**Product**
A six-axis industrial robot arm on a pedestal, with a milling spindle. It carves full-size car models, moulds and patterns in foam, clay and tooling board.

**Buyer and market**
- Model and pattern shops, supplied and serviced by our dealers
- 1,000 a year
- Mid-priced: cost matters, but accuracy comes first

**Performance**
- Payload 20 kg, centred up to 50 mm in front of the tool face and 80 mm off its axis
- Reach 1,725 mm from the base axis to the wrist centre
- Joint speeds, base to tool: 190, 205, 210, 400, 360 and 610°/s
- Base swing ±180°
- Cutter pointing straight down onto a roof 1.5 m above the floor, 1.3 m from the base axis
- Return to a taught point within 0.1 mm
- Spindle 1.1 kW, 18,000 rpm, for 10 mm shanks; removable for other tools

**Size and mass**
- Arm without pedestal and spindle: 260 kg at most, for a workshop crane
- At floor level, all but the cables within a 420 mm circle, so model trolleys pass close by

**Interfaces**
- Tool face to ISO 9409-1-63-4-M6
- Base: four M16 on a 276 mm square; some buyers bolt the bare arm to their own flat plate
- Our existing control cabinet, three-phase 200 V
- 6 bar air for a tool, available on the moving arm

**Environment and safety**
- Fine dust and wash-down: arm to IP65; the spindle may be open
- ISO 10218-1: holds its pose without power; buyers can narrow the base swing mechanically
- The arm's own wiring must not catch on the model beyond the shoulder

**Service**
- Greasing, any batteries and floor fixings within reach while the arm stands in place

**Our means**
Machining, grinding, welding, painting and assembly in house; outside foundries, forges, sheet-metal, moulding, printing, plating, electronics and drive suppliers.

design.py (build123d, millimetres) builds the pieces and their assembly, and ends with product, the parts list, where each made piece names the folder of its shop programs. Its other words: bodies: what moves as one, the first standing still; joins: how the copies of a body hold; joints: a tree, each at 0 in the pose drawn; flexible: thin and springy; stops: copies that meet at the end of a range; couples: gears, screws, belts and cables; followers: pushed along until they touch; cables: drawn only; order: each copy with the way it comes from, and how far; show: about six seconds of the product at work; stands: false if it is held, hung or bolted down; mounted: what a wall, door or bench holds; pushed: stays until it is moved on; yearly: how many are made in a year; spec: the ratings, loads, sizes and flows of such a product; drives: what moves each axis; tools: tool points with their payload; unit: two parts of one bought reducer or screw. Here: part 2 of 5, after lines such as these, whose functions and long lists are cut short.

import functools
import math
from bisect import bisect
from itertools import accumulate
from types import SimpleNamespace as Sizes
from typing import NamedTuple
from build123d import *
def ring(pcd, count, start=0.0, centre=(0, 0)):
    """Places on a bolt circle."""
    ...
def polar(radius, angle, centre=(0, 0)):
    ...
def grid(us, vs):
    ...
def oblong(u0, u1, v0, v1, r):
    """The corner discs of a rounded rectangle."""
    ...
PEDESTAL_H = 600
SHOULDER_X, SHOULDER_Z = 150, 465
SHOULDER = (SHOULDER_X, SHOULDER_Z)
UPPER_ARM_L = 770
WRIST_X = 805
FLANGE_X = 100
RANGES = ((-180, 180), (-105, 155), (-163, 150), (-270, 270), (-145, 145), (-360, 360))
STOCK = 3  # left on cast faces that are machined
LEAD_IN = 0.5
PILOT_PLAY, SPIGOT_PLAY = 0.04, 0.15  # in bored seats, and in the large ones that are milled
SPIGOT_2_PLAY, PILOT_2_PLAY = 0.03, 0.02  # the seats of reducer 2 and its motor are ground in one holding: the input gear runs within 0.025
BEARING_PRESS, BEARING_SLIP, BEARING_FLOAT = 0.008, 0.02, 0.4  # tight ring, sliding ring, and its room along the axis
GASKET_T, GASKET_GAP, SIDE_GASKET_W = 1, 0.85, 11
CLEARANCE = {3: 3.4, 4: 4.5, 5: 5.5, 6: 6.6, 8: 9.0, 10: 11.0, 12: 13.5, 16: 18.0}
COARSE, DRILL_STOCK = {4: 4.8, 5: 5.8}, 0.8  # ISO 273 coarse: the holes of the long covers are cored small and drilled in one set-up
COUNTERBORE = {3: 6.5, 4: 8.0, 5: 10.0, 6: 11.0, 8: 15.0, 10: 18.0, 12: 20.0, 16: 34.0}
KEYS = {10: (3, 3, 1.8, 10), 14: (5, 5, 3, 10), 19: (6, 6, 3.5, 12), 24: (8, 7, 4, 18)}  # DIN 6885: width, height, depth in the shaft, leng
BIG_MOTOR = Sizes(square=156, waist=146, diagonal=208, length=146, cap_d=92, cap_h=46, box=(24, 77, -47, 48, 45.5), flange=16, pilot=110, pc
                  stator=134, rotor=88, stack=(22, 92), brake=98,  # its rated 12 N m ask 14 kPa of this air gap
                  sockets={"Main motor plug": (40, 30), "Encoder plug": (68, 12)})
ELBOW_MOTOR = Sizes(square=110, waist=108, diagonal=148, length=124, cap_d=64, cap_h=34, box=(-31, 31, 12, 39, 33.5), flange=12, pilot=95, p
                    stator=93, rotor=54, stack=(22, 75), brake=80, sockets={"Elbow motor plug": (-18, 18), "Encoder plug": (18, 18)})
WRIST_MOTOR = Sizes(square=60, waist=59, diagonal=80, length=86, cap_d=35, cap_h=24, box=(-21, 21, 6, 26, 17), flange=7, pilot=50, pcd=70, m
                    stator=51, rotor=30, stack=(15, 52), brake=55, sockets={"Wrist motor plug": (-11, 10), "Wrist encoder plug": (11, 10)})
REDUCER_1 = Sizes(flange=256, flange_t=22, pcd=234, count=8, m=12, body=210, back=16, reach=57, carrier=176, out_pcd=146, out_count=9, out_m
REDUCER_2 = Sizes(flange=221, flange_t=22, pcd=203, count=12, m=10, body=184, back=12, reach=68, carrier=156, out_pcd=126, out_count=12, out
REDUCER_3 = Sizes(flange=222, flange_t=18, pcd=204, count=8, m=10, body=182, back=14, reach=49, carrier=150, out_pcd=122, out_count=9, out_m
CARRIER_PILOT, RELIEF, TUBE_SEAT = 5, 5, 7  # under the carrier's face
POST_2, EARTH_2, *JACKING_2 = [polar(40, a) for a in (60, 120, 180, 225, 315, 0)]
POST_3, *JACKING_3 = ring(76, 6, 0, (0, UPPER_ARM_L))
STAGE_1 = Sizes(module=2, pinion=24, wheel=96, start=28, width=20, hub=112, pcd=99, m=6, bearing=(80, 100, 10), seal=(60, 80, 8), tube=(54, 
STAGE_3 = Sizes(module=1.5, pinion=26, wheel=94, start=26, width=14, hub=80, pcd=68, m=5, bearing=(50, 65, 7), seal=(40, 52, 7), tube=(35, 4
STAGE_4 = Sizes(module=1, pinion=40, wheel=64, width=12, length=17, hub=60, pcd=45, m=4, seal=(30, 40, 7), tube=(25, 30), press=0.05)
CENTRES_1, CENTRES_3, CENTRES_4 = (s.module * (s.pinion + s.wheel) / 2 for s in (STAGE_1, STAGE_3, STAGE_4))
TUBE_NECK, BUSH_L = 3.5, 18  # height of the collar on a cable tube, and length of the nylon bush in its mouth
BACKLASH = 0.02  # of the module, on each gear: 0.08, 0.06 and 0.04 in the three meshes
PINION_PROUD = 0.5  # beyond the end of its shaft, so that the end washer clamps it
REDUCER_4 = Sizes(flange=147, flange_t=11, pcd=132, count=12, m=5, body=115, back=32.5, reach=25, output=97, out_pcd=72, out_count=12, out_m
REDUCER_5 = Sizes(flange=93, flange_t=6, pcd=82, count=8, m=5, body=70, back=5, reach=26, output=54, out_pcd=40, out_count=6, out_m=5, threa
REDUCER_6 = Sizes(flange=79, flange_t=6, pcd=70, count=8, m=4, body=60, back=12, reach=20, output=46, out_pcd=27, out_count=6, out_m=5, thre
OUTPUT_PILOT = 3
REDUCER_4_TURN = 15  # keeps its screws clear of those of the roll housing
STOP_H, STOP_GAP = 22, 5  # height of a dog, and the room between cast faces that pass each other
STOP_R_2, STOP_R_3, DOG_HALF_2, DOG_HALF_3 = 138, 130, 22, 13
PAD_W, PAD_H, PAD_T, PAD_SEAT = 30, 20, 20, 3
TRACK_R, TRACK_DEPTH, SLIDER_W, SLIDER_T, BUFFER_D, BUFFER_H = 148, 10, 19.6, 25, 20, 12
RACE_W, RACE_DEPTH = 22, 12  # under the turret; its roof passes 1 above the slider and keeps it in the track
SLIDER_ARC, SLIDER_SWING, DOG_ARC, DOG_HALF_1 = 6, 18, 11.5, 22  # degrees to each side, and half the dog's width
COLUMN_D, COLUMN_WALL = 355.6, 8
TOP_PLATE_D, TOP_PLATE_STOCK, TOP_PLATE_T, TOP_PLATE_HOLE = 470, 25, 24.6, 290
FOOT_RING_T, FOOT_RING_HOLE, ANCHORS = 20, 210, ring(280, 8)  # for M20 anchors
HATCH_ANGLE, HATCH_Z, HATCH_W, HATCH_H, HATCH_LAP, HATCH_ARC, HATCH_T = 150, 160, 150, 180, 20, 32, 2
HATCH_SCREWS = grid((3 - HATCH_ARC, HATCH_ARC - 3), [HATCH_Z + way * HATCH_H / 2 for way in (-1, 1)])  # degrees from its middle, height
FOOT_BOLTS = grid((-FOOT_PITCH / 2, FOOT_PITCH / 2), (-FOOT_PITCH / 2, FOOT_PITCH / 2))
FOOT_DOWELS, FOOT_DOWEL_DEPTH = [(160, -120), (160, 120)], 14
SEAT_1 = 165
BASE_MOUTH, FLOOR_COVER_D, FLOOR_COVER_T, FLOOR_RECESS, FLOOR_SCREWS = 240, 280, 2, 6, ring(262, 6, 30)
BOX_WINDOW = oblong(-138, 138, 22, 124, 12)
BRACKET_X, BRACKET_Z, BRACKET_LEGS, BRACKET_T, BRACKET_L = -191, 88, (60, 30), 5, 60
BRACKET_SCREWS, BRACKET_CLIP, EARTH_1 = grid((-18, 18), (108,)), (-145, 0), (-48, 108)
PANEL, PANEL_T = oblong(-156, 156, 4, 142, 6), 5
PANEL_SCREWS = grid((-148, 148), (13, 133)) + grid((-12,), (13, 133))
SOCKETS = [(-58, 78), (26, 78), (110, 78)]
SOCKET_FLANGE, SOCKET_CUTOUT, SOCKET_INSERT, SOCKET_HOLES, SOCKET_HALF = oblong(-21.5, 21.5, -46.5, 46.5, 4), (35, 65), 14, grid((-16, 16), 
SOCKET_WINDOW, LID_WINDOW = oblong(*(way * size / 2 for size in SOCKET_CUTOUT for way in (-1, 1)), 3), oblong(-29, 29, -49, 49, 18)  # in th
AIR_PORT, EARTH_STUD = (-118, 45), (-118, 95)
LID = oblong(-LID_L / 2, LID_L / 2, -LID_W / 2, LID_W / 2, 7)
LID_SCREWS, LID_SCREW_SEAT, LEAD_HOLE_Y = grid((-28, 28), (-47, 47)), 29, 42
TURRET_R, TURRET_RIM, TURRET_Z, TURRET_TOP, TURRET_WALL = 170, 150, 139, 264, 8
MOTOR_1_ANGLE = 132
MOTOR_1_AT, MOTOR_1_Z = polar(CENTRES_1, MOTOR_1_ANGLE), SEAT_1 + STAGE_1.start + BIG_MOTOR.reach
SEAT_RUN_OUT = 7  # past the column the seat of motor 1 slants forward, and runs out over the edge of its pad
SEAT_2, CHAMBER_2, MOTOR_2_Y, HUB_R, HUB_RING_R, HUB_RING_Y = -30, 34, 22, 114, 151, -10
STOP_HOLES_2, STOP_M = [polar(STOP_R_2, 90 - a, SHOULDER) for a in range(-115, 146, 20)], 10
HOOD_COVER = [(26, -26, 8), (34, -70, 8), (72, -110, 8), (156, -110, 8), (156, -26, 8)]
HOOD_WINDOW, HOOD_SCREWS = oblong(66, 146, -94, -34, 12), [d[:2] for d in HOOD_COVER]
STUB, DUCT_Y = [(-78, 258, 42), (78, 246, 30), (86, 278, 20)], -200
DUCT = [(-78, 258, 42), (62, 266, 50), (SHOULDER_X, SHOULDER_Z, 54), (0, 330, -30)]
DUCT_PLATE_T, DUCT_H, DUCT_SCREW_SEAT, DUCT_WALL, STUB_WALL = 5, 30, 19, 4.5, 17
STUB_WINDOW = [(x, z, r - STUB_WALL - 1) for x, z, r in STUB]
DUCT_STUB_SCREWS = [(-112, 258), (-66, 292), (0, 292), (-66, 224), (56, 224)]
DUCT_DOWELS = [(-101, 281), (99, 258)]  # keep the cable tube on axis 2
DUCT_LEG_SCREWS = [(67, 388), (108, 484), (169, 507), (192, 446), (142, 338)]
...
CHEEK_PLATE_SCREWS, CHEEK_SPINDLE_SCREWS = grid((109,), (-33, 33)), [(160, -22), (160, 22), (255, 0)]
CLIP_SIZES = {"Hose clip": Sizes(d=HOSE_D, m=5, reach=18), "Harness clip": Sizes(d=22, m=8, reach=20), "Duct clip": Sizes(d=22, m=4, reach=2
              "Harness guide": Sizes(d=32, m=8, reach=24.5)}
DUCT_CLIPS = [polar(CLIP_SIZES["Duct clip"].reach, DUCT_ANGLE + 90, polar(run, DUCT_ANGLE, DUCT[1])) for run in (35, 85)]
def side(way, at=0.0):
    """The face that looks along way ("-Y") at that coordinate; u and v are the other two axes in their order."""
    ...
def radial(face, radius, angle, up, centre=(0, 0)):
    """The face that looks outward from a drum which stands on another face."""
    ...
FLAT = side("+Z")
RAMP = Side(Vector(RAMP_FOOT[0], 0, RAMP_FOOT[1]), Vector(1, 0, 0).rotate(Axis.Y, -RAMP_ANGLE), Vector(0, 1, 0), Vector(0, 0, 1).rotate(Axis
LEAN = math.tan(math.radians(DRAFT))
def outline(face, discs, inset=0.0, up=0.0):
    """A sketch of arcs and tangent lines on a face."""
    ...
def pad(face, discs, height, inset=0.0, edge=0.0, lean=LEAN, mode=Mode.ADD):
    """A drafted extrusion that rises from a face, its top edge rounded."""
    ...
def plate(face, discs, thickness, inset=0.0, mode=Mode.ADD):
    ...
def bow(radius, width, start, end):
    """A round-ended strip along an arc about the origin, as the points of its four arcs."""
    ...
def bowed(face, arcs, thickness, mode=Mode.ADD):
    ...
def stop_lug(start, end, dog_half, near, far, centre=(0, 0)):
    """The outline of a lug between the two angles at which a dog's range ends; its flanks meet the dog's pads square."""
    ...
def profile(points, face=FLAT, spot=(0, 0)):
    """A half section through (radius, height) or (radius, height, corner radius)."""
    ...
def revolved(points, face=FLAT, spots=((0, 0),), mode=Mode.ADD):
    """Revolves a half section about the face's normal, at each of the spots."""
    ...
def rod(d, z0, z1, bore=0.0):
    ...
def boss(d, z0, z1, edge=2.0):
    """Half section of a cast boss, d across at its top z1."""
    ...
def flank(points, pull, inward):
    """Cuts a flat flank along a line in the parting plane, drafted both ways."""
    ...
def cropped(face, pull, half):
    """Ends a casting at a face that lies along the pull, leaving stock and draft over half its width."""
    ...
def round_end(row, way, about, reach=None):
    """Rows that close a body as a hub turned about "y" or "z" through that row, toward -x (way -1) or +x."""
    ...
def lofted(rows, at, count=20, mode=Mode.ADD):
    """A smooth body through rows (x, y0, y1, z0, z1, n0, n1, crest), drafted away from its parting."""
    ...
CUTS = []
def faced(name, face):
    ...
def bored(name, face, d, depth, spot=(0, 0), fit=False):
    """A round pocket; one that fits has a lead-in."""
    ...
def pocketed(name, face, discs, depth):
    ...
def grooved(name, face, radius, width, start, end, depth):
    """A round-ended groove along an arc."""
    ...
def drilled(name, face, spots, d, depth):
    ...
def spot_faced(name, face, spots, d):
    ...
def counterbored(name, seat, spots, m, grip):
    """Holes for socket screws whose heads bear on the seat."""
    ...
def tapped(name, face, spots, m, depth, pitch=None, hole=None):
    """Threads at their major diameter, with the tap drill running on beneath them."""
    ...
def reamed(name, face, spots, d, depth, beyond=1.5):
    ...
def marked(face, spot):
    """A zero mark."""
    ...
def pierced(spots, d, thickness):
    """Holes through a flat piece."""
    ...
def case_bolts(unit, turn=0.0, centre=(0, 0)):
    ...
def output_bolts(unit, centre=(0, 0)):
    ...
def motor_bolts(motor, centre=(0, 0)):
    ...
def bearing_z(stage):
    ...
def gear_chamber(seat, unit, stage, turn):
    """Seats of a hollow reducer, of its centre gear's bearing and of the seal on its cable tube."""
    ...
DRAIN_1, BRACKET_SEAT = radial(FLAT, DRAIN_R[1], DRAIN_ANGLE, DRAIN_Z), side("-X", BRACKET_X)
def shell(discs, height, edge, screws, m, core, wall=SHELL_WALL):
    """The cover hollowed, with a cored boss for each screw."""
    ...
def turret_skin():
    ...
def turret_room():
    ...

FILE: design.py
def make_turret():
    under, deck, hub, back = side("-Z", TURRET_Z), side("+Z", MOTOR_1_Z), side("-Y", SEAT_2), side("+Y", MOTOR_2_Y)
    x, y, half = *MOTOR_1_AT, BIG_MOTOR.square / 2 + 7
    seat = [(u + (SEAT_RUN_OUT if v > y else 0), v, r) for u, v, r in oblong(x - half - 75, x + half - 2, y - half, y + half + 20, 32)]
    with BuildPart() as turret:
        add(turret_skin())
        add(turret_room(), mode=Mode.SUBTRACT)
        faced("underside", under)
        bored("reducer 1 seat", under, REDUCER_1.flange + 6, SEAT_1 - TURRET_Z)
        gear_chamber(side("-Z", SEAT_1), REDUCER_1, STAGE_1, MOTOR_1_ANGLE)
        grooved("race of the stop slider", under, TRACK_R, RACE_W, DOG_ARC - 180, 180 - DOG_ARC, RACE_DEPTH)
        faced("duct face", side("-Y", DUCT_Y))
        tapped("duct screws", side("-Y", DUCT_Y), DUCT_STUB_SCREWS, 5, 12)
        reamed("duct dowels", side("-Y", DUCT_Y), DUCT_DOWELS, 6, 10)
        bored("reducer 2 seat", hub, 2 * HUB_R + 10, 0, SHOULDER)
        bored("reducer 2 spigot", hub, REDUCER_2.body + SPIGOT_2_PLAY, CHAMBER_2, SHOULDER, fit=True)
        tapped("reducer 2 case screws", hub, case_bolts(REDUCER_2, 0, SHOULDER), REDUCER_2.m, 22)
        tapped("holes for range stops", side("-Y", HUB_RING_Y), STOP_HOLES_2, STOP_M, 22)
        bored("motor 2 seat", back, 2 * HUB_R + 4, 0, SHOULDER)
        tapped("grease inlet 2", back, [GREASE_2], GREASE_M, 10, 1, 18)
        tapped("accessory screw", back.sunk(2), [TOP_LUG_HOLE], 8, 9)
        spot_faced("motor 2 glands", side("+Y", GLAND_Y), GLANDS_2, 24)
        tapped("motor 2 glands", side("+Y", GLAND_Y), GLANDS_2, GLAND_M, 11, 1.5, 36)
        bored("motor 2 pilot", back, BIG_MOTOR.pilot + PILOT_2_PLAY, 24, SHOULDER, fit=True)
        tapped("motor 2 screws", back, motor_bolts(BIG_MOTOR, SHOULDER), BIG_MOTOR.m, 17)
        pocketed("motor 1 seat", deck, seat, 0)
        bored("motor 1 pilot", deck, BIG_MOTOR.pilot + PILOT_PLAY, 5, MOTOR_1_AT, fit=True)
        tapped("motor 1 screws", deck, motor_bolts(BIG_MOTOR, MOTOR_1_AT), BIG_MOTOR.m, 17)
        spot_faced("motor 1 glands", side("-X", GLAND_X), GLANDS_1, 24)
        tapped("motor 1 glands", side("-X", GLAND_X), GLANDS_1, GLAND_M, 14, 1.5)
        spot_faced("grease ports 1", side("-X", GREASE_1_X), GREASE_1, 18)
        tapped("grease ports 1", side("-X", GREASE_1_X), GREASE_1, GREASE_M, 10, 1, 68)
        pocketed("hood cover seat", RAMP, oblong(-20, 172, -140, -14, 12), 0)
        pocketed("hood window", RAMP, HOOD_WINDOW, 12)
        tapped("hood cover screws", RAMP, HOOD_SCREWS, 6, 16)
        marked(side("-X", 2 - TURRET_R), (0, TURRET_Z + 6))
        marked(side("+Z", SHOULDER_Z + HUB_RING_R - 0.5), (SHOULDER_X, HUB_RING_Y / 2))
    return turret.part


@functools.cache
def duct_cover_casting():
    return shell(DUCT, DUCT_H, 12, DUCT_STUB_SCREWS + DUCT_LEG_SCREWS, 5, COARSE[5] - DRILL_STOCK, DUCT_WALL)


def make_duct_cover():
    with BuildPart() as cover:
        add(duct_cover_casting())
        faced("rim", side("-Z"))
        drilled("cover screws", side("-Z"), DUCT_STUB_SCREWS + DUCT_LEG_SCREWS, COARSE[5], DUCT_SCREW_SEAT + 1)
        spot_faced("cover screws", side("+Z", DUCT_SCREW_SEAT), DUCT_STUB_SCREWS + DUCT_LEG_SCREWS, COUNTERBORE[5])
    return cover.part


def arm_loft(rows, ends=(None, None)):
    rows = [(z, y0, y1, -half, half, n0, n1, crest) for z, y0, y1, half, n0, n1, crest in rows]
    lofted([*round_end(rows[0], -1, "y", ends[0]), *rows, *round_end(rows[-1], 1, "y", ends[1])], Plane((0, 0, 0), x_dir=(0, 0, 1), z_dir=(-1, 0, 0)), 56)


@functools.cache
def upper_arm_skin():
    back_2, back_3, rim_2, rim_3 = ARM_BACK_2 - 4, ARM_BACK_3 - 4, ARM_RIM_2, ARM_RIM_3
    with BuildPart() as skin:
        arm_loft(ARM_ROWS, ARM_ENDS)
        flank([(0, y, z) for y, z in ((back_2, -200), (back_2, ARM_FLANK[0]), (back_3, ARM_FLANK[1]), (back_3, 950), (-300, 950), (-300, -200))], (1, 0, 0), (0, 1, 0))
        flank([(0, y, z) for y, z in ((rim_2, -200), (rim_2, 400), (rim_3, 450), (rim_3, 950), (50, 950), (50, -200))], (1, 0, 0), (0, -1, 0))
        for y, z, half in ARM_DOGS:
            for way in ("+X", "-X"):
                pad(side(way), oblong(y - 12, y + STOP_H, z - PAD_W / 2, z + PAD_W / 2, 3), half)
    return skin.part


@functools.cache
def upper_arm_room():
    with BuildPart() as room:
        arm_loft(ARM_ROOM_ROWS)
        revolved(rod(SHOULDER_MOUTH - 2 * STOCK, -35, 6), side("-Y", ARM_BACK_2))
        revolved(rod(ARM_MOUTH - 2 * STOCK, -35, 6), side("-Y", ARM_BACK_3), [(0, UPPER_ARM_L)])
        floor_2, floor_3 = (seat - unit.reach - RELIEF - rim for seat, unit, rim in ((SEAT_2, REDUCER_2, ARM_RIM_2), (SEAT_3, REDUCER_3, ARM_RIM_3)))
        revolved([(0, 8), (111, 8), (110, -27, 3), (91, -27, 3), (90, -54, 4), (50, -54, 3), (48, floor_2, 3), (0, floor_2)], side("+Y", ARM_RIM_2))
        revolved([(0, 8), (90, 8), (89, -11, 4), (50, -11, 3), (48, floor_3, 3), (16, floor_3, 2), (16, -45), (0, -45)], side("+Y", ARM_RIM_3), [(0, UPPER_ARM_L)])
    return room.part


GREASE_OUTLETS = [(radial(side("+Y", seat - unit.reach), radius, angle, -OUTLET_SUNK, (0, z)), radius - OUTLET_END)
                  for seat, unit, (radius, angle), z in ((SEAT_2, REDUCER_2, OUTLET_2, 0), (SEAT_3, REDUCER_3, OUTLET_3, UPPER_ARM_L))]
PAD_SEATS = [(side(way).sunk(-half), (y + STOP_H / 2, z)) for y, z, half in ARM_DOGS for way in ("+X", "-X")]


def make_upper_arm():
    elbow, rim_2, rim_3 = (0, UPPER_ARM_L), side("+Y", ARM_RIM_2), side("+Y", ARM_RIM_3)
    web_2, web_3 = SEAT_2 - REDUCER_2.reach, SEAT_3 - REDUCER_3.reach
    back_2, back_3 = side("-Y", ARM_BACK_2), side("-Y", ARM_BACK_3)
    with BuildPart() as arm:
        add(upper_arm_skin())
        add(upper_arm_room(), mode=Mode.SUBTRACT)
        pocketed("cover face", back_3, [(0, z, ARM_ROWS[-1][3] + 2) for z in (ARM_FLANK[1], UPPER_ARM_L)], 0)
        bored("elbow hand hole", back_3, ARM_MOUTH, 24, elbow)
        tapped("cover screws", back_3, ARM_COVER_SCREWS, 5, 12)
        bored("shoulder cover seat", back_2, SHOULDER_COVER_D + 2, 0)
        bored("shoulder hand hole", back_2, SHOULDER_MOUTH, 24)
        tapped("shoulder cover screws", back_2, SHOULDER_SCREWS, 5, 24)
        spot_faced("carrier 2 screws", side("-Y", web_2 - ARM_WEB_2), output_bolts(REDUCER_2), 25)
        spot_faced("shoulder post and earth lug", side("-Y", web_2 - ARM_WEB_2), [POST_2, EARTH_2], 18)
        spot_faced("elbow post", side("-Y", web_3 - ARM_WEB_3), [POST_3], 18)
        spot_faced("carrier 3 screws", side("-Y", web_3 - ARM_WEB_3), output_bolts(REDUCER_3, elbow), 21)
        for x, z, y in ARM_CLIPS:
            spot_faced("hose clip seat", side("-Y", y), [(x, z)], 18)
            tapped("hose clip screw", side("-Y", y), [(x, z)], 5, 12)
        bored("room for the case flange", rim_2, REDUCER_2.flange + 7, 30)
        bored("room for reducer 2", rim_2, REDUCER_2.body + 4, ARM_RIM_2 - web_2 - CARRIER_PILOT)
        bored("carrier 2 pilot", side("+Y", web_2 + CARRIER_PILOT), REDUCER_2.carrier + SPIGOT_PLAY, CARRIER_PILOT, fit=True)
        drilled("carrier 2 screws", side("+Y", web_2), output_bolts(REDUCER_2), CLEARANCE[REDUCER_2.out_m], ARM_WEB_2 + 1)
        bored("room for reducer 3", rim_3, REDUCER_3.body + 4, ARM_RIM_3 - web_3 - CARRIER_PILOT, elbow)
        bored("carrier 3 pilot", side("+Y", web_3 + CARRIER_PILOT), REDUCER_3.carrier + SPIGOT_PLAY, CARRIER_PILOT, elbow, fit=True)
        bored("seat of the tube's collar", side("+Y", web_3), STAGE_3.tube[1] + 8, TUBE_SEAT, elbow)
        bored("cable tube seat", side("+Y", web_3 - TUBE_SEAT), STAGE_3.tube[1], ARM_WEB_3, elbow, fit=True)
        for web, spots in ((web_2, [POST_2, EARTH_2, *JACKING_2]), (web_3, [POST_3, *JACKING_3])):
            tapped("jacking holes", side("+Y", web - RELIEF), spots, 8, 17)
        drilled("carrier 3 screws", side("+Y", web_3), output_bolts(REDUCER_3, elbow), CLEARANCE[REDUCER_3.out_m], ARM_WEB_3 + 1)
        for face, spot in PAD_SEATS:
            tapped("stop pads", face, [spot], 5, 8.5)
        for face, length in GREASE_OUTLETS:
            end = face.point(up=-length)
            spot_faced("grease sump", side("+Y", end.Y - GREASE_M / 2), [(end.X, end.Z)], 12)
            tapped("grease outlets", face, [(0, 0)], GREASE_M, 14, 1, length)
        for (y, z, _), way in zip(ARM_DOGS, ("+Z", "-Z")):
            marked(side(way, z).sunk(-PAD_W / 2), (0, y + STOP_H - 6))
    return arm.part


ALONG_FOREARM = Plane((0, 0, 0), x_dir=(1, 0, 0), z_dir=(0, 1, 0))
BULKHEAD_X = ELBOW_FRONT - BULKHEAD_T
DOME_FRONT, BEHIND_BULKHEAD = BULKHEAD_X - STRIP_GAP, oblong(-300, BULKHEAD_X, -300, 300, 1)


def elbow_rows(wall=0.0):
    rows = [(x, wall - half, half - wall, wall - deep, high - 1.15 * wall, n, n, 0) for x, half, deep, high, n in ELBOW_ROWS]
    return [*round_end(rows[0], -1, "z"), *rows]


def gussets(mode):
    """Two ribs tie the bulkhead to the floor, just under the upper screws of the roll housing."""
    for z0, z1 in (GUSSET_Z, [-z for z in GUSSET_Z[::-1]]):
        levels = ((ELBOW_FLOOR, GUSSET_X, 0), (GUSSET_H - 1, BULKHEAD_X - 12, 1.5))
        add(Solid.make_loft([outline(side("+Y", y), oblong(x, ELBOW_FRONT - 4, z0, z1, 4), inset).outer_wire() for y, x, inset in levels], ruled=True), mode=mode)


@functools.cache
def elbow_housing_skin():
    with BuildPart() as casting:
        lofted(elbow_rows(), ALONG_FOREARM, 28)
        with BuildSketch(Plane.XY):
            Polygon((-300, STOCK), (BULKHEAD_X - 5, STOCK), (BULKHEAD_X + 1, 200), (-300, 200), align=None)
        extrude(amount=200, both=True, mode=Mode.SUBTRACT)
        revolved(boss(REDUCER_3.flange, 20, 10 - SEAT_3), side("-Y"))
        plate(side("-Y", SEAT_3 - 5), oblong(-300, 300, -300, 300, 1), 50, mode=Mode.SUBTRACT)
        pad(side("-Y", SEAT_3 + 10), stop_lug(180 - RANGES[2][0], 180 - RANGES[2][1], DOG_HALF_3, STOP_R_3 - 17, STOP_R_3 + 7), SEAT_3 + 10 - ARM_RIM_3 - STOP_GAP, edge=1.5)
        for lug in ELBOW_LUGS:
            pad(side("-Y", -2), [(*spot, 11) for spot in lug], -2 - ELBOW_LUG_Y, edge=2)
        y, z = AIR_OUTLET
        for way, height in (("-Y", AIR_PAD_HALF - y), ("+Y", STOCK)):
            pad(side(way), oblong(AIR_OUTLET_X - STOCK, AIR_OUTLET_X + 34, z - AIR_PAD_HALF, z + AIR_PAD_HALF, 5), height, edge=2)
        gussets(Mode.ADD)
        cropped(side("+X", ELBOW_FRONT), (0, 1, 0), 90)
    return casting.part


@functools.cache
def elbow_housing_room():
    rim = side("-Y", STOCK + 1)
    with BuildPart() as room:
        pad(rim, [(ELBOW_X, 0, ELBOW_R - 18), (104, -58, 20), (104, 58, 20)], 1 - ELBOW_FLOOR, edge=3)
        pad(rim, [(110, -30, 16), (110, 30, 16)], 48, edge=6, lean=2 * LEAN)
        for d, depth, spots in ((32, 52, FLOOR_POCKETS), (36, 52, [MOTOR_3_AT]), (20, 40, grid((76,), (-76, 76)))):
            revolved(boss(d, 0, depth, 6), rim, spots)
        pad(rim, [(AIR_OUTLET_X + 32, AIR_OUTLET[1], 11), (FLOOR_POCKETS[1][0], AIR_OUTLET[1], 10)], 37, edge=3)  # the air tube turns up in this one
        revolved(boss(REDUCER_3.body - 14, 6, 1 - bearing_z(STAGE_3), 5), side("-Y", SEAT_3))
        revolved(rod(STAGE_3.tube[1] - 4, 0, 50), rim)
        gussets(Mode.SUBTRACT)
    return room.part


def make_elbow_housing():
    seat, rim, floor, front = side("-Y", SEAT_3), side("+Y"), side("+Y", ELBOW_FLOOR), side("+X", ELBOW_FRONT)
    half, between, beside = ELBOW_MOTOR.square / 2 + 2, GUSSET_Z[0] - 2, GUSSET_Z[1] + 2
    with BuildPart() as housing:
        add(elbow_housing_skin())
        add(elbow_housing_room(), mode=Mode.SUBTRACT)
        bored("reducer 3 seat", seat, REDUCER_3.flange + 5, 0)
        gear_chamber(seat, REDUCER_3, STAGE_3, 0)
        tapped("accessory lugs", side("-Y", ELBOW_LUG_Y), [spot for lug in ELBOW_LUGS for spot in lug], 8, 14)
        spot_faced("air outlet", side("-X", AIR_OUTLET_X), [AIR_OUTLET], 22)
        tapped("air outlet", side("-X", AIR_OUTLET_X), [AIR_OUTLET], AIR_M, AIR_STUB + 2, 1)
        for (x, z), angle in zip(DOME_SCREWS, (*DOME_ANGLES, -70, 70)):
            pocketed("seat of a cover screw", side("-Y", DOME_SEAT), [(x, z, 5.5), (*polar(12, angle, (x, z)), 5.5)], 0)
        pocketed("bulkhead above the gussets", rim.sunk(-GUSSET_H), oblong(BULKHEAD_X - 30, BULKHEAD_X, -120, 120, 11), 0)
        pocketed("motor 4 seat", rim, oblong(BULKHEAD_X - 30, BULKHEAD_X, -between, between, 11), 0)
        for x0, x1, z0, z1 in ((-200, GUSSET_X - 4, -150, 150), (20, BULKHEAD_X, beside, 150), (20, BULKHEAD_X, -150, -beside)):
            pocketed("cover rim", rim, oblong(x0, x1, z0, z1, 11), 0)
        drilled("cover screws", rim, DOME_SCREWS, CLEARANCE[5], 1 - DOME_SEAT)
        pocketed("motor 3 seat", floor, oblong(-CENTRES_3 - half, GUSSET_X - 4, -half, half, 12), 0)
        pocketed("cable way", floor, oblong(20, 110, -between, between, 12), 0)
        bored("motor 3 pilot", floor, ELBOW_MOTOR.pilot + PILOT_PLAY, 4, MOTOR_3_AT, fit=True)
        bored("pinion well", floor, STAGE_3.well, ELBOW_MOTOR.reach + 9, MOTOR_3_AT)
        tapped("motor 3 screws", floor, motor_bolts(ELBOW_MOTOR, MOTOR_3_AT), ELBOW_MOTOR.m, 25)
        spot_faced("harness post", floor, [TRUNK_CLIP], 22)
        tapped("cable clip screws", floor, [TRUNK_CLIP, FLOOR_CLIP], 8, 11.5, hole=13.5)
        spot_faced("grease inlet", side("-Z", GREASE_3_Z), [GREASE_3], 18)
        tapped("grease inlet", side("-Z", GREASE_3_Z), [GREASE_3], GREASE_M, 10, 1, 35)
        faced("roll housing face", front)
        bored("motor 4 pilot", front, WRIST_MOTOR.pilot + PILOT_PLAY, BULKHEAD_T + 1, (CENTRES_4, 0), fit=True)
        bored("seal seat", front, STAGE_4.seal[1], STAGE_4.seal[2], fit=True)
        bored("cable tube passage", front, STAGE_4.tube[1] + 3, 26)
        tapped("motor 4 screws", front, motor_bolts(WRIST_MOTOR, (CENTRES_4, 0)), WRIST_MOTOR.m, BULKHEAD_T + 2)
        tapped("roll housing screws", front, NOSE_SCREWS, 8, BULKHEAD_T + 6)
        reamed("roll housing dowels", front, NOSE_DOWELS, 6, 8)
        spot_faced("hose clip seat", side("+Z", ELBOW_CLIP[2]), [ELBOW_CLIP[:2]], 18)
        tapped("hose clip screw", side("+Z", ELBOW_CLIP[2]), [ELBOW_CLIP[:2]], 5, 11)
        marked(side("-Y", SEAT_3), (-STOP_R_3 - PAD_W / 2 - 3, 0))
    return housing.part


@functools.cache
def elbow_cover_room():
    with BuildPart() as room:
        lofted(elbow_rows(DOME_WALL), ALONG_FOREARM.offset(-4), 28)
        plate(side("+Y", -2), BEHIND_BULKHEAD, DOME_H - DOME_TOP + 2, mode=Mode.INTERSECT)
        revolved([(0, -10), (5.5, -10), (9.5, DOME_H), (0, DOME_H)], side("+Y"), DOME_SCREWS, Mode.SUBTRACT)
    return room.part


@functools.cache
def elbow_cover_casting():
    with BuildPart() as casting:
        lofted(elbow_rows(), ALONG_FOREARM.offset(-4), 28)
        plate(side("+Y", -2), BEHIND_BULKHEAD, DOME_H + 2, mode=Mode.INTERSECT)
        add(elbow_cover_room(), mode=Mode.SUBTRACT)
        for vent in (SQUARE_VENT, *([(x, -VENT_HALF, VENT_W / 2), (x, VENT_HALF, VENT_W / 2)] for x in VENT_XS)):
            pad(side("-Y", DOME_H), vent, DOME_TOP + 1, lean=2 * LEAN, mode=Mode.SUBTRACT)
    return casting.part

def make_elbow_cover():
    with BuildPart() as cover:
        add(elbow_cover_casting())
        faced("rim", side("-Y"))
        tapped("cover screws", side("-Y"), DOME_SCREWS, 5, 11)
        faced("front edge", side("+X", DOME_FRONT))
        for angle in DOME_ANGLES[1:]:
            tapped("accessory holes", radial(side("+Y"), ELBOW_R, angle, DOME_HOLE_Y, (ELBOW_X, 0)), [(0, 0)], 6, 7.5)
    return cover.part


@functools.cache
def roll_housing_room():
    with BuildPart() as room:
        pad(side("+X", ELBOW_FRONT - 2), [(0, 0, 56), (CENTRES_4, 0, 26)], 26, edge=4, lean=2 * LEAN)
        revolved(boss(REDUCER_4.body - 9, ELBOW_FRONT - 2, SEAT_4 + 10), side("+X"))
    return room.part


@functools.cache
def roll_housing_casting():
    with BuildPart() as casting:
        lofted([(ELBOW_FRONT - 2, -87, 87, -77, 95, 3.2, 3.2, 0), (172, -81, 81, -75.8, 85, 2.7, 2.7, 0), (SEAT_4 + 2, -NOSE_R, NOSE_R, -NOSE_R, NOSE_R, 2.05, 2.05, 0)], ALONG_FOREARM, 6)
        add(roll_housing_room(), mode=Mode.SUBTRACT)
    return casting.part


def make_roll_housing():
    rear, front = side("-X", ELBOW_FRONT), side("+X", SEAT_4)
    with BuildPart() as housing:
        add(roll_housing_casting())
        faced("joint face", rear)
        reamed("dowels", rear, NOSE_DOWELS, 6, 9)
        faced("reducer 4 seat", front)
        bored("reducer 4 spigot", front, REDUCER_4.body + PILOT_PLAY, REDUCER_4.back + 2, fit=True)
        tapped("reducer 4 screws", front, case_bolts(REDUCER_4, REDUCER_4_TURN), REDUCER_4.m, 11)
        for y, z in NOSE_SCREWS:
            pocketed("seat of a housing screw", side("+X", NOSE_SEAT), [(y, z, 7.5), (1.3 * y, 1.3 * z, 7.5)], 0)
        drilled("housing screws", side("+X", NOSE_SEAT), NOSE_SCREWS, CLEARANCE[8], NOSE_SEAT - ELBOW_FRONT + 1)
        for way in ("+Z", "-Z"):
            spot_faced("grease port", side(way).sunk(-GREASE_4_Z), [GREASE_4], 18)
            tapped("grease port", side(way).sunk(-GREASE_4_Z), [GREASE_4], GREASE_M, 10, 1, 36)
    return housing.part


OUTPUT_4_X, ROLL_NOSE_X, HUB_SEAT = SEAT_4 + REDUCER_4.reach, SEAT_4 + REDUCER_4.flange_t, ROLL_SHAFT_END + FOREARM_WEB


@functools.cache
def roll_nose_room():
    with BuildPart() as room:
        wide, narrow = ROLL_FLANGE_D / 2 + 2, ROLL_BEARING[1] / 2 - 3
        revolved([(0, ROLL_NOSE_X - 2), (wide + 1, ROLL_NOSE_X - 2), (wide, OUTPUT_4_X + ROLL_FLANGE_T + 1, 10), (narrow + 2, 280, 30), (narrow, ROLL_NOSE_END + 2), (0, ROLL_NOSE_END + 2)], side("+X"))
    return room.part


@functools.cache
def roll_nose_casting():
    with BuildPart() as casting:
        rim, tip = REDUCER_4.flange / 2, ROLL_BEARING[1] / 2 + 6
        revolved([(0, ROLL_NOSE_X - 2), (rim + 0.5, ROLL_NOSE_X - 2), (rim, ROLL_NOSE_SEAT + 1, 4), (FOREARM_R + 1, FOREARM_X - 2, 3), (60, FOREARM_X - 2, 1.5), (59.5, FOREARM_X + 8, 10), (tip + 1.5, 282, 30),
                  (tip, ROLL_NOSE_END + 2), (0, ROLL_NOSE_END + 2)], side("+X"))
        add(roll_nose_room(), mode=Mode.SUBTRACT)
    return casting.part


def make_roll_nose():
    rear, front, screws = side("-X", ROLL_NOSE_X), side("+X", ROLL_NOSE_END), case_bolts(REDUCER_4, REDUCER_4_TURN)
    with BuildPart() as nose:
        add(roll_nose_casting())
        faced("joint face", rear)
        bored("reducer 4 spigot", rear, REDUCER_4.body + SPIGOT_PLAY, 11, fit=True)  # its bearing centres the nose in this play before the screws are tightened
        drilled("flange screws", rear, screws, CLEARANCE[REDUCER_4.m], ROLL_NOSE_SEAT - ROLL_NOSE_X + 1)
        faced("front face", front)
        bored("seat of bearing and seal", front, ROLL_BEARING[1] + BEARING_SLIP, ROLL_NOSE_END - ROLL_BEARING_X + BEARING_FLOAT, fit=True)
        spot_faced("flange screws", side("+X", ROLL_NOSE_SEAT), screws, 12)
        marked(side("+Z", REDUCER_4.flange / 2), (ROLL_NOSE_X + 5, 0))
    return nose.part


@functools.cache
def forearm_skin():
    with BuildPart() as skin:
        lofted([(x, -high, high, -wide, wide, n, n, 0) for x, high, wide, n in FOREARM_ROWS], ALONG_FOREARM, 30)
        for end in (side("-X", FOREARM_X), side("+X", FORK_X)):
            cropped(end, (0, 1, 0), FOREARM_R)
    return skin.part


@functools.cache
def forearm_room():
    skirt, inner, rear, front = FOREARM_R - 5, NECK_R - FOREARM_WALL, ROLL_SHAFT_END - ROLL_PILOT - 2, HUB_SEAT + 2
    with BuildPart() as room:  # the rear part is a skirt that turns round the nose
        revolved([(0, FOREARM_X - 5), (skirt + 0.5, FOREARM_X - 5), (skirt, FOREARM_X + 8, 20), (53.5, 285, 40), (51, rear + 5, 2), (38, rear + 5, 2), (35, rear, 2), (10, rear), (10, front), (32, front, 2), (38, front - 8, 4),
                  (inner + 2.5, front - 8, 4), (inner, 420, 60), (inner, FORK_X - 26, 10), (NECK_BORE / 2, FORK_X - NECK_FLANGE, 4), (NECK_BORE / 2, FORK_X + 5), (0, FORK_X + 5)], side("+X"))
    return room.part


def make_forearm():
    rear, front, hub = side("-X", FOREARM_X), side("+X", FORK_X), side("-X", ROLL_SHAFT_END)
    with BuildPart() as forearm:
        add(forearm_skin())
        add(forearm_room(), mode=Mode.SUBTRACT)
        faced("fork face", front)
        drilled("fork screws", front, NECK_SCREWS, CLEARANCE[8], NECK_FLANGE + 2)
        reamed("fork dowels", front, NECK_DOWELS, 6, 8)
        bored("grommet seat", front, GROMMET_D, GROMMET_SEAT)
        bored("seat of the washers", side("+X", HUB_SEAT), 68, 0)
        bored("seat of the cable bush", side("+X", HUB_SEAT), STAGE_4.tube[0], FOREARM_WEB + 1, fit=True)
        faced("rear rim", rear)
        bored("hub face", hub.sunk(-ROLL_PILOT), 78, 0)
        bored("shaft pilot", hub.sunk(-ROLL_PILOT), ROLL_BEARING[0], ROLL_PILOT, fit=True)
        drilled("hub screws", hub, HUB_SCREWS, CLEARANCE[8], FOREARM_WEB + 1)
        reamed("hub dowel", hub, [HUB_DOWEL], 4, 6)
        for way in ("+Y", "-Y"):
            for z0, z1 in ((-70, -34), (34, 70)):
                pocketed("seat of a fork screw", side(way).sunk(-40), oblong(FORK_X - 50, FORK_X - NECK_FLANGE, z0, z1, 3.5), 0)
        marked(side("+Z", FOREARM_R), (FOREARM_X + 8, 0))
    return forearm.part


@functools.cache
def fork_skin():
    with BuildPart() as skin:
        pad(side("+Y"), [(FORK_X + 6, 8 - FORK_R, 8), (WRIST_X, 0, FORK_R), (FORK_X + 6, FORK_R - 8, 8)], FORK_HALF + 2, -FORK_HALF * LEAN - 0.5, 2)
        mirror(about=Plane.XZ)
    return skin.part


FORK_WINDOW = oblong(MOTOR_5_X - 36, MOTOR_6_X + 32 + BELT_SLACK, -32, 32, 6)
FORK_SLOT = oblong(FORK_THROAT, WRIST_X + 120, -FORK_GAP, FORK_GAP, 18)


@functools.cache
def fork_room():
    with BuildPart() as room:
        for way in ("+Y", "-Y"):
            pad(side(way), oblong(FORK_X + 18, FORK_THROAT - 7, 6 - FORK_R, FORK_R - 6, 12), MOTOR_PLATE_Y - 9, edge=5)
            pad(side(way), FORK_WINDOW, FORK_HALF + 2, -FORK_HALF * LEAN)
        revolved(rod(NECK_BORE, FORK_X - 5, FORK_X + 30), side("+X"))
        plate(side("+Z", -FORK_R - 4), FORK_SLOT, 2 * FORK_R + 8)
    return room.part


def make_fork():
    axis, rear, top = (WRIST_X, 0), side("-X", FORK_X), side("+Z", FORK_R)
    with BuildPart() as fork:
        add(fork_skin())
        add(fork_room(), mode=Mode.SUBTRACT)
        for way, motor_x, flange, pilot, screws in (("+Y", MOTOR_5_X, REDUCER_5.flange, REDUCER_5.body, case_bolts(REDUCER_5)), ("-Y", MOTOR_6_X, SLEEVE_FLANGE, SLEEVE_PILOT, SLEEVE_SCREWS)):
            cheek, seat = side(way).sunk(-FORK_HALF), side(way).sunk(-CHEEK_SEAT)
            faced("cover face", cheek)
            pocketed("motor plate seat", cheek, oblong(motor_x - 40, motor_x + 40, -46, 46, 6), FORK_HALF - MOTOR_PLATE_Y)
            bored("flange seat", cheek, flange + 1, FORK_HALF - CHEEK_SEAT, axis)
            bored("axis 5 bore", seat, pilot + PILOT_PLAY, CHEEK_SEAT - FORK_GAP + 1, axis, fit=True)
            tapped("flange screws", seat, [(WRIST_X + u, v) for u, v in screws], 5, CHEEK_SEAT - FORK_GAP + 2)
            tapped("motor plate screws", side(way).sunk(-MOTOR_PLATE_Y), [(motor_x + u, v) for u, v in MOTOR_PLATE_SCREWS], 4, 11)
            tapped("cover screws", cheek, SIDE_SCREWS, 4, 9)
        faced("forearm face", rear)
        tapped("forearm screws", rear, NECK_SCREWS, 8, 15)
        reamed("forearm dowels", rear, NECK_DOWELS, 6, 9)
        spot_faced("hose clip seats", top, FORK_CLIPS, 18)
        tapped("hose clip screws", top, FORK_CLIPS, 5, 10)
        spot_faced("spare screws", top, FORK_SPARE_SCREWS, COUNTERBORE[6])
        tapped("spare screws", top, FORK_SPARE_SCREWS, 5, 10)
        marked(top.sunk(-0.5), (WRIST_X, -FORK_GAP - 5))
    return fork.part


@functools.cache
def side_cover_casting():
    return shell(SIDE_COVER, SIDE_COVER_H, 11, SIDE_SCREWS, 4, COARSE[4] - DRILL_STOCK)


def make_side_cover():
    with BuildPart() as cover:
        add(side_cover_casting())
        faced("rim", side("-Z"))
        drilled("cover screws", side("-Z"), SIDE_SCREWS, COARSE[4], SIDE_SCREW_SEAT + 1)
        spot_faced("cover screws", side("+Z", SIDE_SCREW_SEAT), SIDE_SCREWS, COUNTERBORE[4])
    return cover.part


OUTPUT_5_Y = FORK_HALF - REDUCER_5.reach


@functools.cache
def wrist_body_skin():
    with BuildPart() as skin:
        half = WRIST_HALF + 2
        revolved([(0, -half), (WRIST_R - 1.5, -half, 4), (WRIST_R, 0), (WRIST_R - 1.5, half, 4), (0, half)], side("+Y"))
        revolved([(0, 0), (WRIST_NOSE_R - 5, 0), (WRIST_NOSE_R, SEAT_6 - 14, 30), (WRIST_NOSE_R, SEAT_6 + 10), (0, SEAT_6 + 10)], side("+X"))
        cropped(side("+X", SEAT_6), (0, 1, 0), WRIST_NOSE_R)
    return skin.part


@functools.cache
def wrist_body_room():
    with BuildPart() as room:
        revolved([(0, -WRIST_HALF - 2), (22, -WRIST_HALF - 2), (22, -20, 2), (36, -20, 6), (36, 20, 6), (0, 20)], side("+Y"))
        revolved([(0, 10), (18, 10), (18, 34, 4), (27, 46, 4), (27, SEAT_6 + 4), (0, SEAT_6 + 4)], side("+X"))
    return room.part


def make_wrist_body():
    left, right, front = side("+Y", WRIST_HALF), side("-Y", -WRIST_HALF), side("+X", SEAT_6)
    with BuildPart() as body:
        add(wrist_body_skin())
        add(wrist_body_room(), mode=Mode.SUBTRACT)
        faced("reducer side", left)
        bored("room for reducer 5", left, REDUCER_5.body + 3, WRIST_HALF - OUTPUT_5_Y - OUTPUT_PILOT)
        bored("output pilot", side("+Y", OUTPUT_5_Y + OUTPUT_PILOT), REDUCER_5.output + PILOT_PLAY, OUTPUT_PILOT, fit=True)
        bored("datum bore", side("+Y", OUTPUT_5_Y), WRIST_DATUM, WRIST_WEB + 4, fit=True)
        drilled("output screws", side("+Y", OUTPUT_5_Y), output_bolts(REDUCER_5), CLEARANCE[REDUCER_5.out_m], WRIST_WEB + 4)
        faced("bearing side", right)
        bored("seat of the screw heads", right, WRIST_BEARING[1] - 2.5, WRIST_HALF + OUTPUT_5_Y - WRIST_WEB)
        bored("seal seat", right, WRIST_SEAL[1], WRIST_SEAL[2], fit=True)
        bored("bearing seat", right.sunk(WRIST_SEAL[2]), WRIST_BEARING[1] - 2 * BEARING_PRESS, WRIST_HALF + WRIST_BEARING_Y - WRIST_SEAL[2], fit=True)
        faced("reducer 6 seat", front)
        bored("reducer 6 spigot", front, REDUCER_6.body + PILOT_PLAY, REDUCER_6.back + 1, fit=True)
        tapped("reducer 6 screws", front, case_bolts(REDUCER_6), REDUCER_6.m, 10)
        for way in ("+Z", "-Z"):
            spot_faced("grease port", side(way).sunk(-GREASE_6_Z), [(0, 0)], 18)
            tapped("grease port", side(way).sunk(-GREASE_6_Z), [(0, 0)], GREASE_M, 11, 1)
        marked(side("+Z", WRIST_R - 1.2), (0, 10 - WRIST_HALF))
        marked(side("+Z", WRIST_NOSE_R), (SEAT_6 - 5, 0))
    return body.part


# ---- Pedestal ----
def make_pedestal_column():
    with BuildPart() as column:
        with BuildSketch():
            Circle(COLUMN_D / 2)
            Circle(COLUMN_D / 2 - COLUMN_WALL, mode=Mode.SUBTRACT)
        extrude(amount=PEDESTAL_H - TOP_PLATE_T)
        pocketed("hatch", side("+X", COLUMN_D / 2), oblong(-HATCH_W / 2, HATCH_W / 2, HATCH_Z - HATCH_H / 2, HATCH_Z + HATCH_H / 2, 25), 27)
        for angle, z in HATCH_SCREWS:
            tapped("hatch screws", radial(FLAT, COLUMN_D / 2, angle, z), [(0, 0)], 6, COLUMN_WALL + 3)
    return column.part


def make_pedestal_hatch():
    with BuildPart() as hatch:
        with BuildSketch(Plane.XZ.rotated((0, 0, -HATCH_ARC))):
            with Locations(((COLUMN_D + HATCH_T) / 2, HATCH_Z)):
                Rectangle(HATCH_T, HATCH_H + 2 * HATCH_LAP)
        revolve(axis=Axis.Z, revolution_arc=2 * HATCH_ARC)
        for angle, z in HATCH_SCREWS:
            revolved(rod(CLEARANCE[6], -1, HATCH_T + 1), radial(FLAT, COLUMN_D / 2, angle, z), mode=Mode.SUBTRACT)
    return hatch.part


def make_pedestal_plate():
    top = side("+Z", TOP_PLATE_T)
    with BuildPart() as top_plate:
        with BuildSketch():
            Circle(TOP_PLATE_D / 2)
            Circle(TOP_PLATE_HOLE / 2, mode=Mode.SUBTRACT)  # the anchors are set through it
        extrude(amount=TOP_PLATE_STOCK)
        faced("mounting face", top)
        chamfer(top_plate.edges().filter_by(GeomType.CIRCLE), LEAD_IN)
        tapped("foot bolts", top, FOOT_BOLTS, 16, TOP_PLATE_T + 5)
        reamed("foot dowels", top, FOOT_DOWELS, 10, FOOT_DOWEL_DEPTH, beyond=0)  # blind, so that no pin drops out
    return top_plate.part


def make_pedestal_foot():
    with BuildPart() as foot:
        with BuildSketch():
            Circle(COLUMN_D / 2 - COLUMN_WALL - 0.2)
            Circle(FOOT_RING_HOLE / 2, mode=Mode.SUBTRACT)
        extrude(amount=FOOT_RING_T)
        pierced(ANCHORS, 22, FOOT_RING_T)
    return foot.part


# ---- Flat covers, plates and gaskets ----
def make_floor_cover():
    with BuildPart() as cover:
        with BuildSketch():
            Circle(FLOOR_COVER_D / 2)
        extrude(amount=FLOOR_COVER_T)
        pierced(FLOOR_SCREWS, CLEARANCE[5], FLOOR_COVER_T)
    return cover.part


def make_harness_bracket():
    (reach, rise), t = BRACKET_LEGS, BRACKET_T
    with BuildPart() as bracket:
        with BuildSketch(Plane.XZ):
            with Locations((BRACKET_X - t, BRACKET_Z)):
                Polygon((0, 0), (reach, 0), (reach, t), (t, t), (t, rise), (0, rise), align=None)
        extrude(amount=BRACKET_L / 2, both=True)
        drilled("bracket screws", BRACKET_SEAT.sunk(-t), BRACKET_SCREWS, CLEARANCE[6], t + 1)
        tapped("clip screw", side("-Z", BRACKET_Z), [BRACKET_CLIP], CLIP_SIZES["Harness clip"].m, t + 3)
    return bracket.part


SOCKET_SCREWS = [(y + u, z + v) for y, z in SOCKETS for u, v in SOCKET_HOLES]


def make_connector_plate():
    top = side("+Z", PANEL_T)
    with BuildPart() as panel:
        plate(FLAT, PANEL, PANEL_T)
        chamfer(panel.edges().filter_by(Plane.XY), LEAD_IN)
        with BuildSketch():
            with Locations(*SOCKETS):
                RectangleRounded(*SOCKET_CUTOUT, 3)
        extrude(amount=PANEL_T, mode=Mode.SUBTRACT)
        pierced(PANEL_SCREWS, CLEARANCE[5], PANEL_T)
        tapped("socket screws", top, SOCKET_SCREWS, 4, PANEL_T + 2)
        tapped("earth stud", top, [EARTH_STUD], 5, PANEL_T + 2)
        tapped("air inlet", top, [AIR_PORT], AIR_M, PANEL_T + 2.5, 1)
    return panel.part


def frame_gasket(outside, window, screws, m):
    with BuildPart() as gasket:
        plate(FLAT, outside, GASKET_T)
        plate(FLAT, window, GASKET_T, mode=Mode.SUBTRACT)
        pierced(screws, CLEARANCE[m], GASKET_T)
    return gasket.part


def make_connector_gasket():
    return frame_gasket(PANEL, BOX_WINDOW, PANEL_SCREWS, 5)


def make_socket_gasket():
    return frame_gasket(SOCKET_FLANGE, SOCKET_WINDOW, SOCKET_HOLES, 4)


def make_lid_gasket():
    return frame_gasket(LID, LID_WINDOW, LID_SCREWS, 4)


def make_hood_gasket():
    return frame_gasket(HOOD_COVER, HOOD_WINDOW, HOOD_SCREWS, 6)


def make_stub_gasket():
    with BuildPart() as gasket:
        add(frame_gasket(STUB, STUB_WINDOW, DUCT_STUB_SCREWS, 5))
        pierced(DUCT_DOWELS, CLEARANCE[6], GASKET_T)
    return gasket.part


def ring_gasket(d, bore, screws):
    with BuildPart() as gasket:
        revolved(rod(d, 0, GASKET_T, bore))
        pierced(screws, CLEARANCE[5], GASKET_T)
    return gasket.part


def make_floor_gasket():
    return ring_gasket(FLOOR_COVER_D, BASE_MOUTH, FLOOR_SCREWS)


def make_shoulder_gasket():
    return ring_gasket(SHOULDER_COVER_D, SHOULDER_MOUTH, SHOULDER_SCREWS)


def rim_of(casting, face, within):
    """The section of a cast cover on a face, laid flat."""
    return face.plane().to_local_coords((casting & outline(face, within)).faces()[0])


def make_duct_gasket():
    rim = rim_of(duct_cover_casting(), FLAT, oblong(-600, 600, -600, 600, 1))
    with BuildPart() as gasket:
        extrude(rim, GASKET_T, dir=(0, 0, 1))
        pierced(DUCT_STUB_SCREWS + DUCT_LEG_SCREWS, CLEARANCE[5], GASKET_T)
    return gasket.part


def make_elbow_gasket():
    rim = rim_of(elbow_cover_casting(), side("-Y"), oblong(-300, DOME_FRONT, -300, 300, 1))
    with BuildPart() as gasket:
        extrude(rim, GASKET_T, dir=(0, 0, 1))
        pierced(DOME_SCREWS, CLEARANCE[5], GASKET_T)
    return gasket.part


def make_elbow_strip():
    edge = rim_of(elbow_cover_casting(), side("+X", DOME_FRONT), oblong(-GASKET_T, 300, -300, 300, 1))
    with BuildPart() as strip:
        extrude(edge, STRIP_T, dir=(0, 0, 1))
    return strip.part


def make_wrist_grommet():
    with BuildPart() as grommet:
        revolved(rod(GROMMET_D, 0, GROMMET_T))
        pierced([GROMMET_HOLE], CLIP_SIZES["Elbow clip"].d, GROMMET_T)
    return grommet.part


def make_hood_cover():
    with BuildPart() as cover:
        plate(FLAT, HOOD_COVER, COVER_T)
        pierced(HOOD_SCREWS, CLEARANCE[6], COVER_T)
    return cover.part


def make_duct_plate():
    with BuildPart() as back:
        plate(FLAT, DUCT, DUCT_PLATE_T)
        plate(FLAT, STUB_WINDOW, DUCT_PLATE_T, mode=Mode.SUBTRACT)
        bored("cable tube seat", side("-Z"), STAGE_3.tube[1], DUCT_PLATE_T + 0.5, SHOULDER, fit=True)
        reamed("dowels", side("-Z"), DUCT_DOWELS, 6, DUCT_PLATE_T + 1)
        pierced(DUCT_STUB_SCREWS, CLEARANCE[5], DUCT_PLATE_T)
        tapped("cover screws", side("+Z", DUCT_PLATE_T), DUCT_LEG_SCREWS, 5, DUCT_PLATE_T + 2)
        tapped("cable clip screws", side("+Z", DUCT_PLATE_T), DUCT_CLIPS, 4, DUCT_PLATE_T + 2)
    return back.part


def make_shoulder_cover():
    with BuildPart() as cover:
        bore, seat, spigot, r, top = STAGE_3.tube[1] / 2 + 1, STAGE_3.seal[1] / 2, (SHOULDER_MOUTH - SPIGOT_PLAY) / 2, SHOULDER_COVER_D / 2, COVER_T + STAGE_3.seal[2]
        turned([(bore, 0, LEAD_IN), (r, 0, LEAD_IN), (r, COVER_T), (spigot, COVER_T), (spigot, top, LEAD_IN), (seat, top, LEAD_IN), (seat, COVER_T), (bore, COVER_T)])  # spigot and seal seat
        drilled("cover screws", side("-Z"), SHOULDER_SCREWS, CLEARANCE[5], COVER_T + 0.5)
    return cover.part


def make_arm_cover():
    with BuildPart() as cover:
        plate(FLAT, ARM_COVER, COVER_T)
        pierced(ARM_COVER_SCREWS, CLEARANCE[5], COVER_T)
    return cover.part


def make_arm_gasket():
    with BuildPart() as gasket:
        plate(FLAT, ARM_COVER, GASKET_T)
        pierced([(0, UPPER_ARM_L)], ARM_MOUTH, GASKET_T)
        pierced(ARM_COVER_SCREWS, CLEARANCE[5], GASKET_T)
    return gasket.part


def make_side_gasket():
    with BuildPart() as gasket:
        plate(FLAT, SIDE_COVER, GASKET_T)
        plate(FLAT, SIDE_COVER, GASKET_T, SIDE_GASKET_W, Mode.SUBTRACT)
        pierced(SIDE_SCREWS, CLEARANCE[4], GASKET_T)
    return gasket.part


def make_vent_membrane():
    with BuildPart() as membrane:
        plate(FLAT, MEMBRANE, MEMBRANE_T)
    return membrane.part


def make_motor_plate():
    with BuildPart() as mount:
        with BuildSketch():
            with Locations((-2, 0)):
                RectangleRounded(70, 91, 6)
            Circle(WRIST_MOTOR.pilot / 2 + 0.2, mode=Mode.SUBTRACT)
            with Locations(*[(u + (BELT_TAKE_UP - BELT_SLACK) / 2, v) for u, v in MOTOR_PLATE_SCREWS]):
                SlotCenterToCenter(BELT_SLACK + BELT_TAKE_UP, CLEARANCE[4], mode=Mode.SUBTRACT)
        extrude(amount=MOTOR_PLATE_T)
        tapped("motor screws", side("+Z", MOTOR_PLATE_T), motor_bolts(WRIST_MOTOR), WRIST_MOTOR.m, MOTOR_PLATE_T + 2)
    return mount.part


def make_stop_slider():
    with BuildPart() as slider:
        bowed(FLAT, bow(TRACK_R, SLIDER_W, -SLIDER_ARC, SLIDER_ARC), SLIDER_T)
    return slider.part


def make_spindle_cheek():
    with BuildPart() as cheek:
        plate(FLAT, CHEEK, CHEEK_T)
        pierced(CHEEK_PLATE_SCREWS + CHEEK_SPINDLE_SCREWS, CLEARANCE[6], CHEEK_T)
    return cheek.part


def make_tool_plate():
    rear, front = side("-Z"), side("+Z", TOOL_PLATE_T)
    with BuildPart() as block:
        with BuildSketch(Plane.XY.offset(-2)):
            Rectangle(SPINDLE_W, SPINDLE_H)
        extrude(amount=TOOL_PLATE_T + 4)
        faced("flange face", rear)
        bored("centring recess", rear, TOOL_RECESS, 4, fit=True)
        reamed("dowel", rear, [TOOL_DOWEL], 6, 9)
        faced("front face", front)
        counterbored("flange screws", front.sunk(7), TOOL_SCREWS, 6, TOOL_PLATE_T - 7)
        for way in ("+X", "-X"):
            tapped("cheek screws", side(way).sunk(-SPINDLE_W / 2), [(z, x - FLANGE_X) for x, z in CHEEK_PLATE_SCREWS], 6, 12)
    return block.part


# ---- Turned pieces and gears ----
def turned(points):
    """Revolves a half section whose corners (radius, height, chamfer) may be broken."""
    broken = []
    for before, p, after in zip(points[-1:] + points[:-1], points, points[1:] + points[:1]):
        broken += [tuple(p[i] + (q[i] - p[i]) * p[2] / math.dist(p[:2], q[:2]) for i in (0, 1)) for q in (before, after)] if len(p) == 3 else [p]
    CUTS.append(Sizes(kind="turn", points=broken))
    revolve(profile(broken), Axis.Z)


def necked(d, z0, z1, radius):
    """A waist with round corners."""
    CUTS.append(Sizes(kind="neck", d=d, z0=z0, z1=z1, radius=radius))
    revolved([(d / 2, z0, radius), (d, z0), (d, z1), (d / 2, z1, radius)], mode=Mode.SUBTRACT)


def cable_tube(stage, seat, length):
    """Pressed in below z = 0 up to its collar; the lip seal runs on its far end."""
    bore, r, collar = stage.tube[0] / 2, stage.tube[1] / 2, stage.tube[1] / 2 + 1.5
    with BuildPart() as tube:
        turned([(bore, -seat, 1.2), (r + stage.press / 2, -seat, LEAD_IN), (r + stage.press / 2, 0), (collar, 0), (collar, 2), (r, TUBE_NECK), (r, length, 0.8), (bore, length, LEAD_IN)])
    return tube.part


def make_cable_tube_1():
    return cable_tube(STAGE_1, 11, TUBE_SEAT + REDUCER_1.reach + STAGE_1.roof)


def make_cable_tube_2():
    return cable_tube(STAGE_3, DUCT_PLATE_T, 17)


def make_cable_tube_3():
    return cable_tube(STAGE_3, 9, TUBE_SEAT + REDUCER_3.reach + STAGE_3.roof)


def make_cable_tube_4():
    return cable_tube(STAGE_4, ROLL_FLANGE_T - 2, OUTPUT_4_X - BULKHEAD_X - 1)


ROLL_JOURNAL, ROLL_LAND, ROLL_LAND_X = ROLL_BEARING[0] + BEARING_PRESS, ROLL_SEAL[0] - PILOT_PLAY, ROLL_BEARING_X + ROLL_BEARING[2]  # the land carries the seal and centres the forearm


def make_roll_shaft():
    bore, seat, pilot, rim = STAGE_4.tube[0] / 2, STAGE_4.tube[1] / 2, (REDUCER_4.output + PILOT_PLAY) / 2, ROLL_FLANGE_D / 2
    rear, face, end, collar = OUTPUT_4_X - OUTPUT_PILOT, OUTPUT_4_X + ROLL_FLANGE_T, side("+Z", ROLL_SHAFT_END), ROLL_COLLAR[0] / 2
    with BuildPart() as shaft:
        turned([(bore, face - 1), (seat, face - 1), (seat, OUTPUT_4_X, LEAD_IN), (pilot, OUTPUT_4_X), (pilot, rear, LEAD_IN), (rim, rear, LEAD_IN), (rim, face, 1), (collar, face), (collar, ROLL_BEARING_X),
                (ROLL_JOURNAL / 2, ROLL_BEARING_X), (ROLL_JOURNAL / 2, ROLL_LAND_X), (ROLL_LAND / 2, ROLL_LAND_X), (ROLL_LAND / 2, ROLL_SHAFT_END, LEAD_IN), (bore, ROLL_SHAFT_END, LEAD_IN)])
        necked(ROLL_WAIST, face, ROLL_BEARING_X - ROLL_COLLAR[1], ROLL_FILLET)
        drilled("output screws", side("-Z", OUTPUT_4_X), output_bolts(REDUCER_4), CLEARANCE[REDUCER_4.out_m], ROLL_FLANGE_T + 1)
        tapped("hub screws", end, HUB_SCREWS, 8, 16)
        reamed("hub dowel", end, [HUB_DOWEL], 4, 7)
    return shaft.part


def tooth(module, teeth):
    """Radius and half angle at four places up an involute flank of 20 degrees."""
    pitch, involute = module * teeth / 2, lambda a: math.tan(a) - a
    base, root, tip = pitch * math.cos(math.radians(20)), pitch - 1.25 * module, pitch + module
    half = (math.pi / 2 - BACKLASH) * module / (2 * pitch) + involute(math.radians(20))
    start = max(base, root + 0.2 * module)
    return [(r, math.degrees(half - involute(math.acos(min(base / r, 1))))) for r in (root, start, (start + tip) / 2, tip)]


def hobbed(module, teeth, z0, z1):
    CUTS.append(Sizes(kind="hob", module=module, teeth=teeth, z0=z0, z1=z1))
    form, edges = tooth(module, teeth), []
    for k in range(teeth):
        up, down, following = ([(*polar(r, 360 * n / teeth + way * a), z0) for r, a in form] for n, way in ((k, -1), (k, 1), (k + 1, -1)))
        edges += [Edge.make_line(*up[:2]), Edge.make_three_point_arc(*up[1:]), Edge.make_line(up[3], down[3]), Edge.make_three_point_arc(*down[:0:-1]), Edge.make_line(down[1], down[0]), Edge.make_line(down[0], following[0])]
    extrude(Face(Wire.make_circle(module * teeth, Plane.XY.offset(z0)), [Wire(edges)]), z1 - z0, dir=(0, 0, 1), mode=Mode.SUBTRACT)

def keyway(d, z0, z1):
    """DIN 6885 keyway in a hub, toward +x."""
    width, height, sunk, _ = KEYS[d]
    to = d / 2 + height - sunk + 0.2
    CUTS.append(Sizes(kind="broach", width=width, to=to, z0=z0, z1=z1))
    with Locations((to / 2, 0, (z0 + z1) / 2)):
        Box(to, width, z1 - z0, mode=Mode.SUBTRACT)


def pinion(stage, motor):
    bore, tip, end = motor.shaft / 2, stage.module * (stage.pinion + 2) / 2, -PINION_PROUD
    with BuildPart() as gear:
        turned([(bore, end, LEAD_IN), (tip, end), (tip, motor.seat), (bore, motor.seat, LEAD_IN)])
        keyway(motor.shaft, end, motor.seat)
        hobbed(stage.module, stage.pinion, end, motor.seat)
    return gear.part


def make_pinion_1():
    return pinion(STAGE_1, BIG_MOTOR)


def make_pinion_3():
    return pinion(STAGE_3, ELBOW_MOTOR)


def make_pinion_4():
    return pinion(STAGE_4, WRIST_MOTOR)


def centre_gear(stage, unit):
    bore, tip, width = (unit.shaft + PILOT_PLAY) / 2, stage.module * (stage.wheel + 2) / 2, stage.width
    with BuildPart() as gear:
        turned([(bore, 0, LEAD_IN), (tip, 0), (tip, width), (bore + 2.5, width), (bore + 2.5, width + 2), (bore, width + 2, LEAD_IN)])
        counterbored("hub screws", side("+Z", width - stage.m - 1), ring(stage.pcd, 6), stage.m, width - stage.m - 1)
        hobbed(stage.module, stage.wheel, 0, width)
    return gear.part


def make_centre_gear_1():
    return centre_gear(STAGE_1, REDUCER_1)


def make_centre_gear_3():
    return centre_gear(STAGE_3, REDUCER_3)


ROLL_GEAR_WEB = (5.5, 13.5)
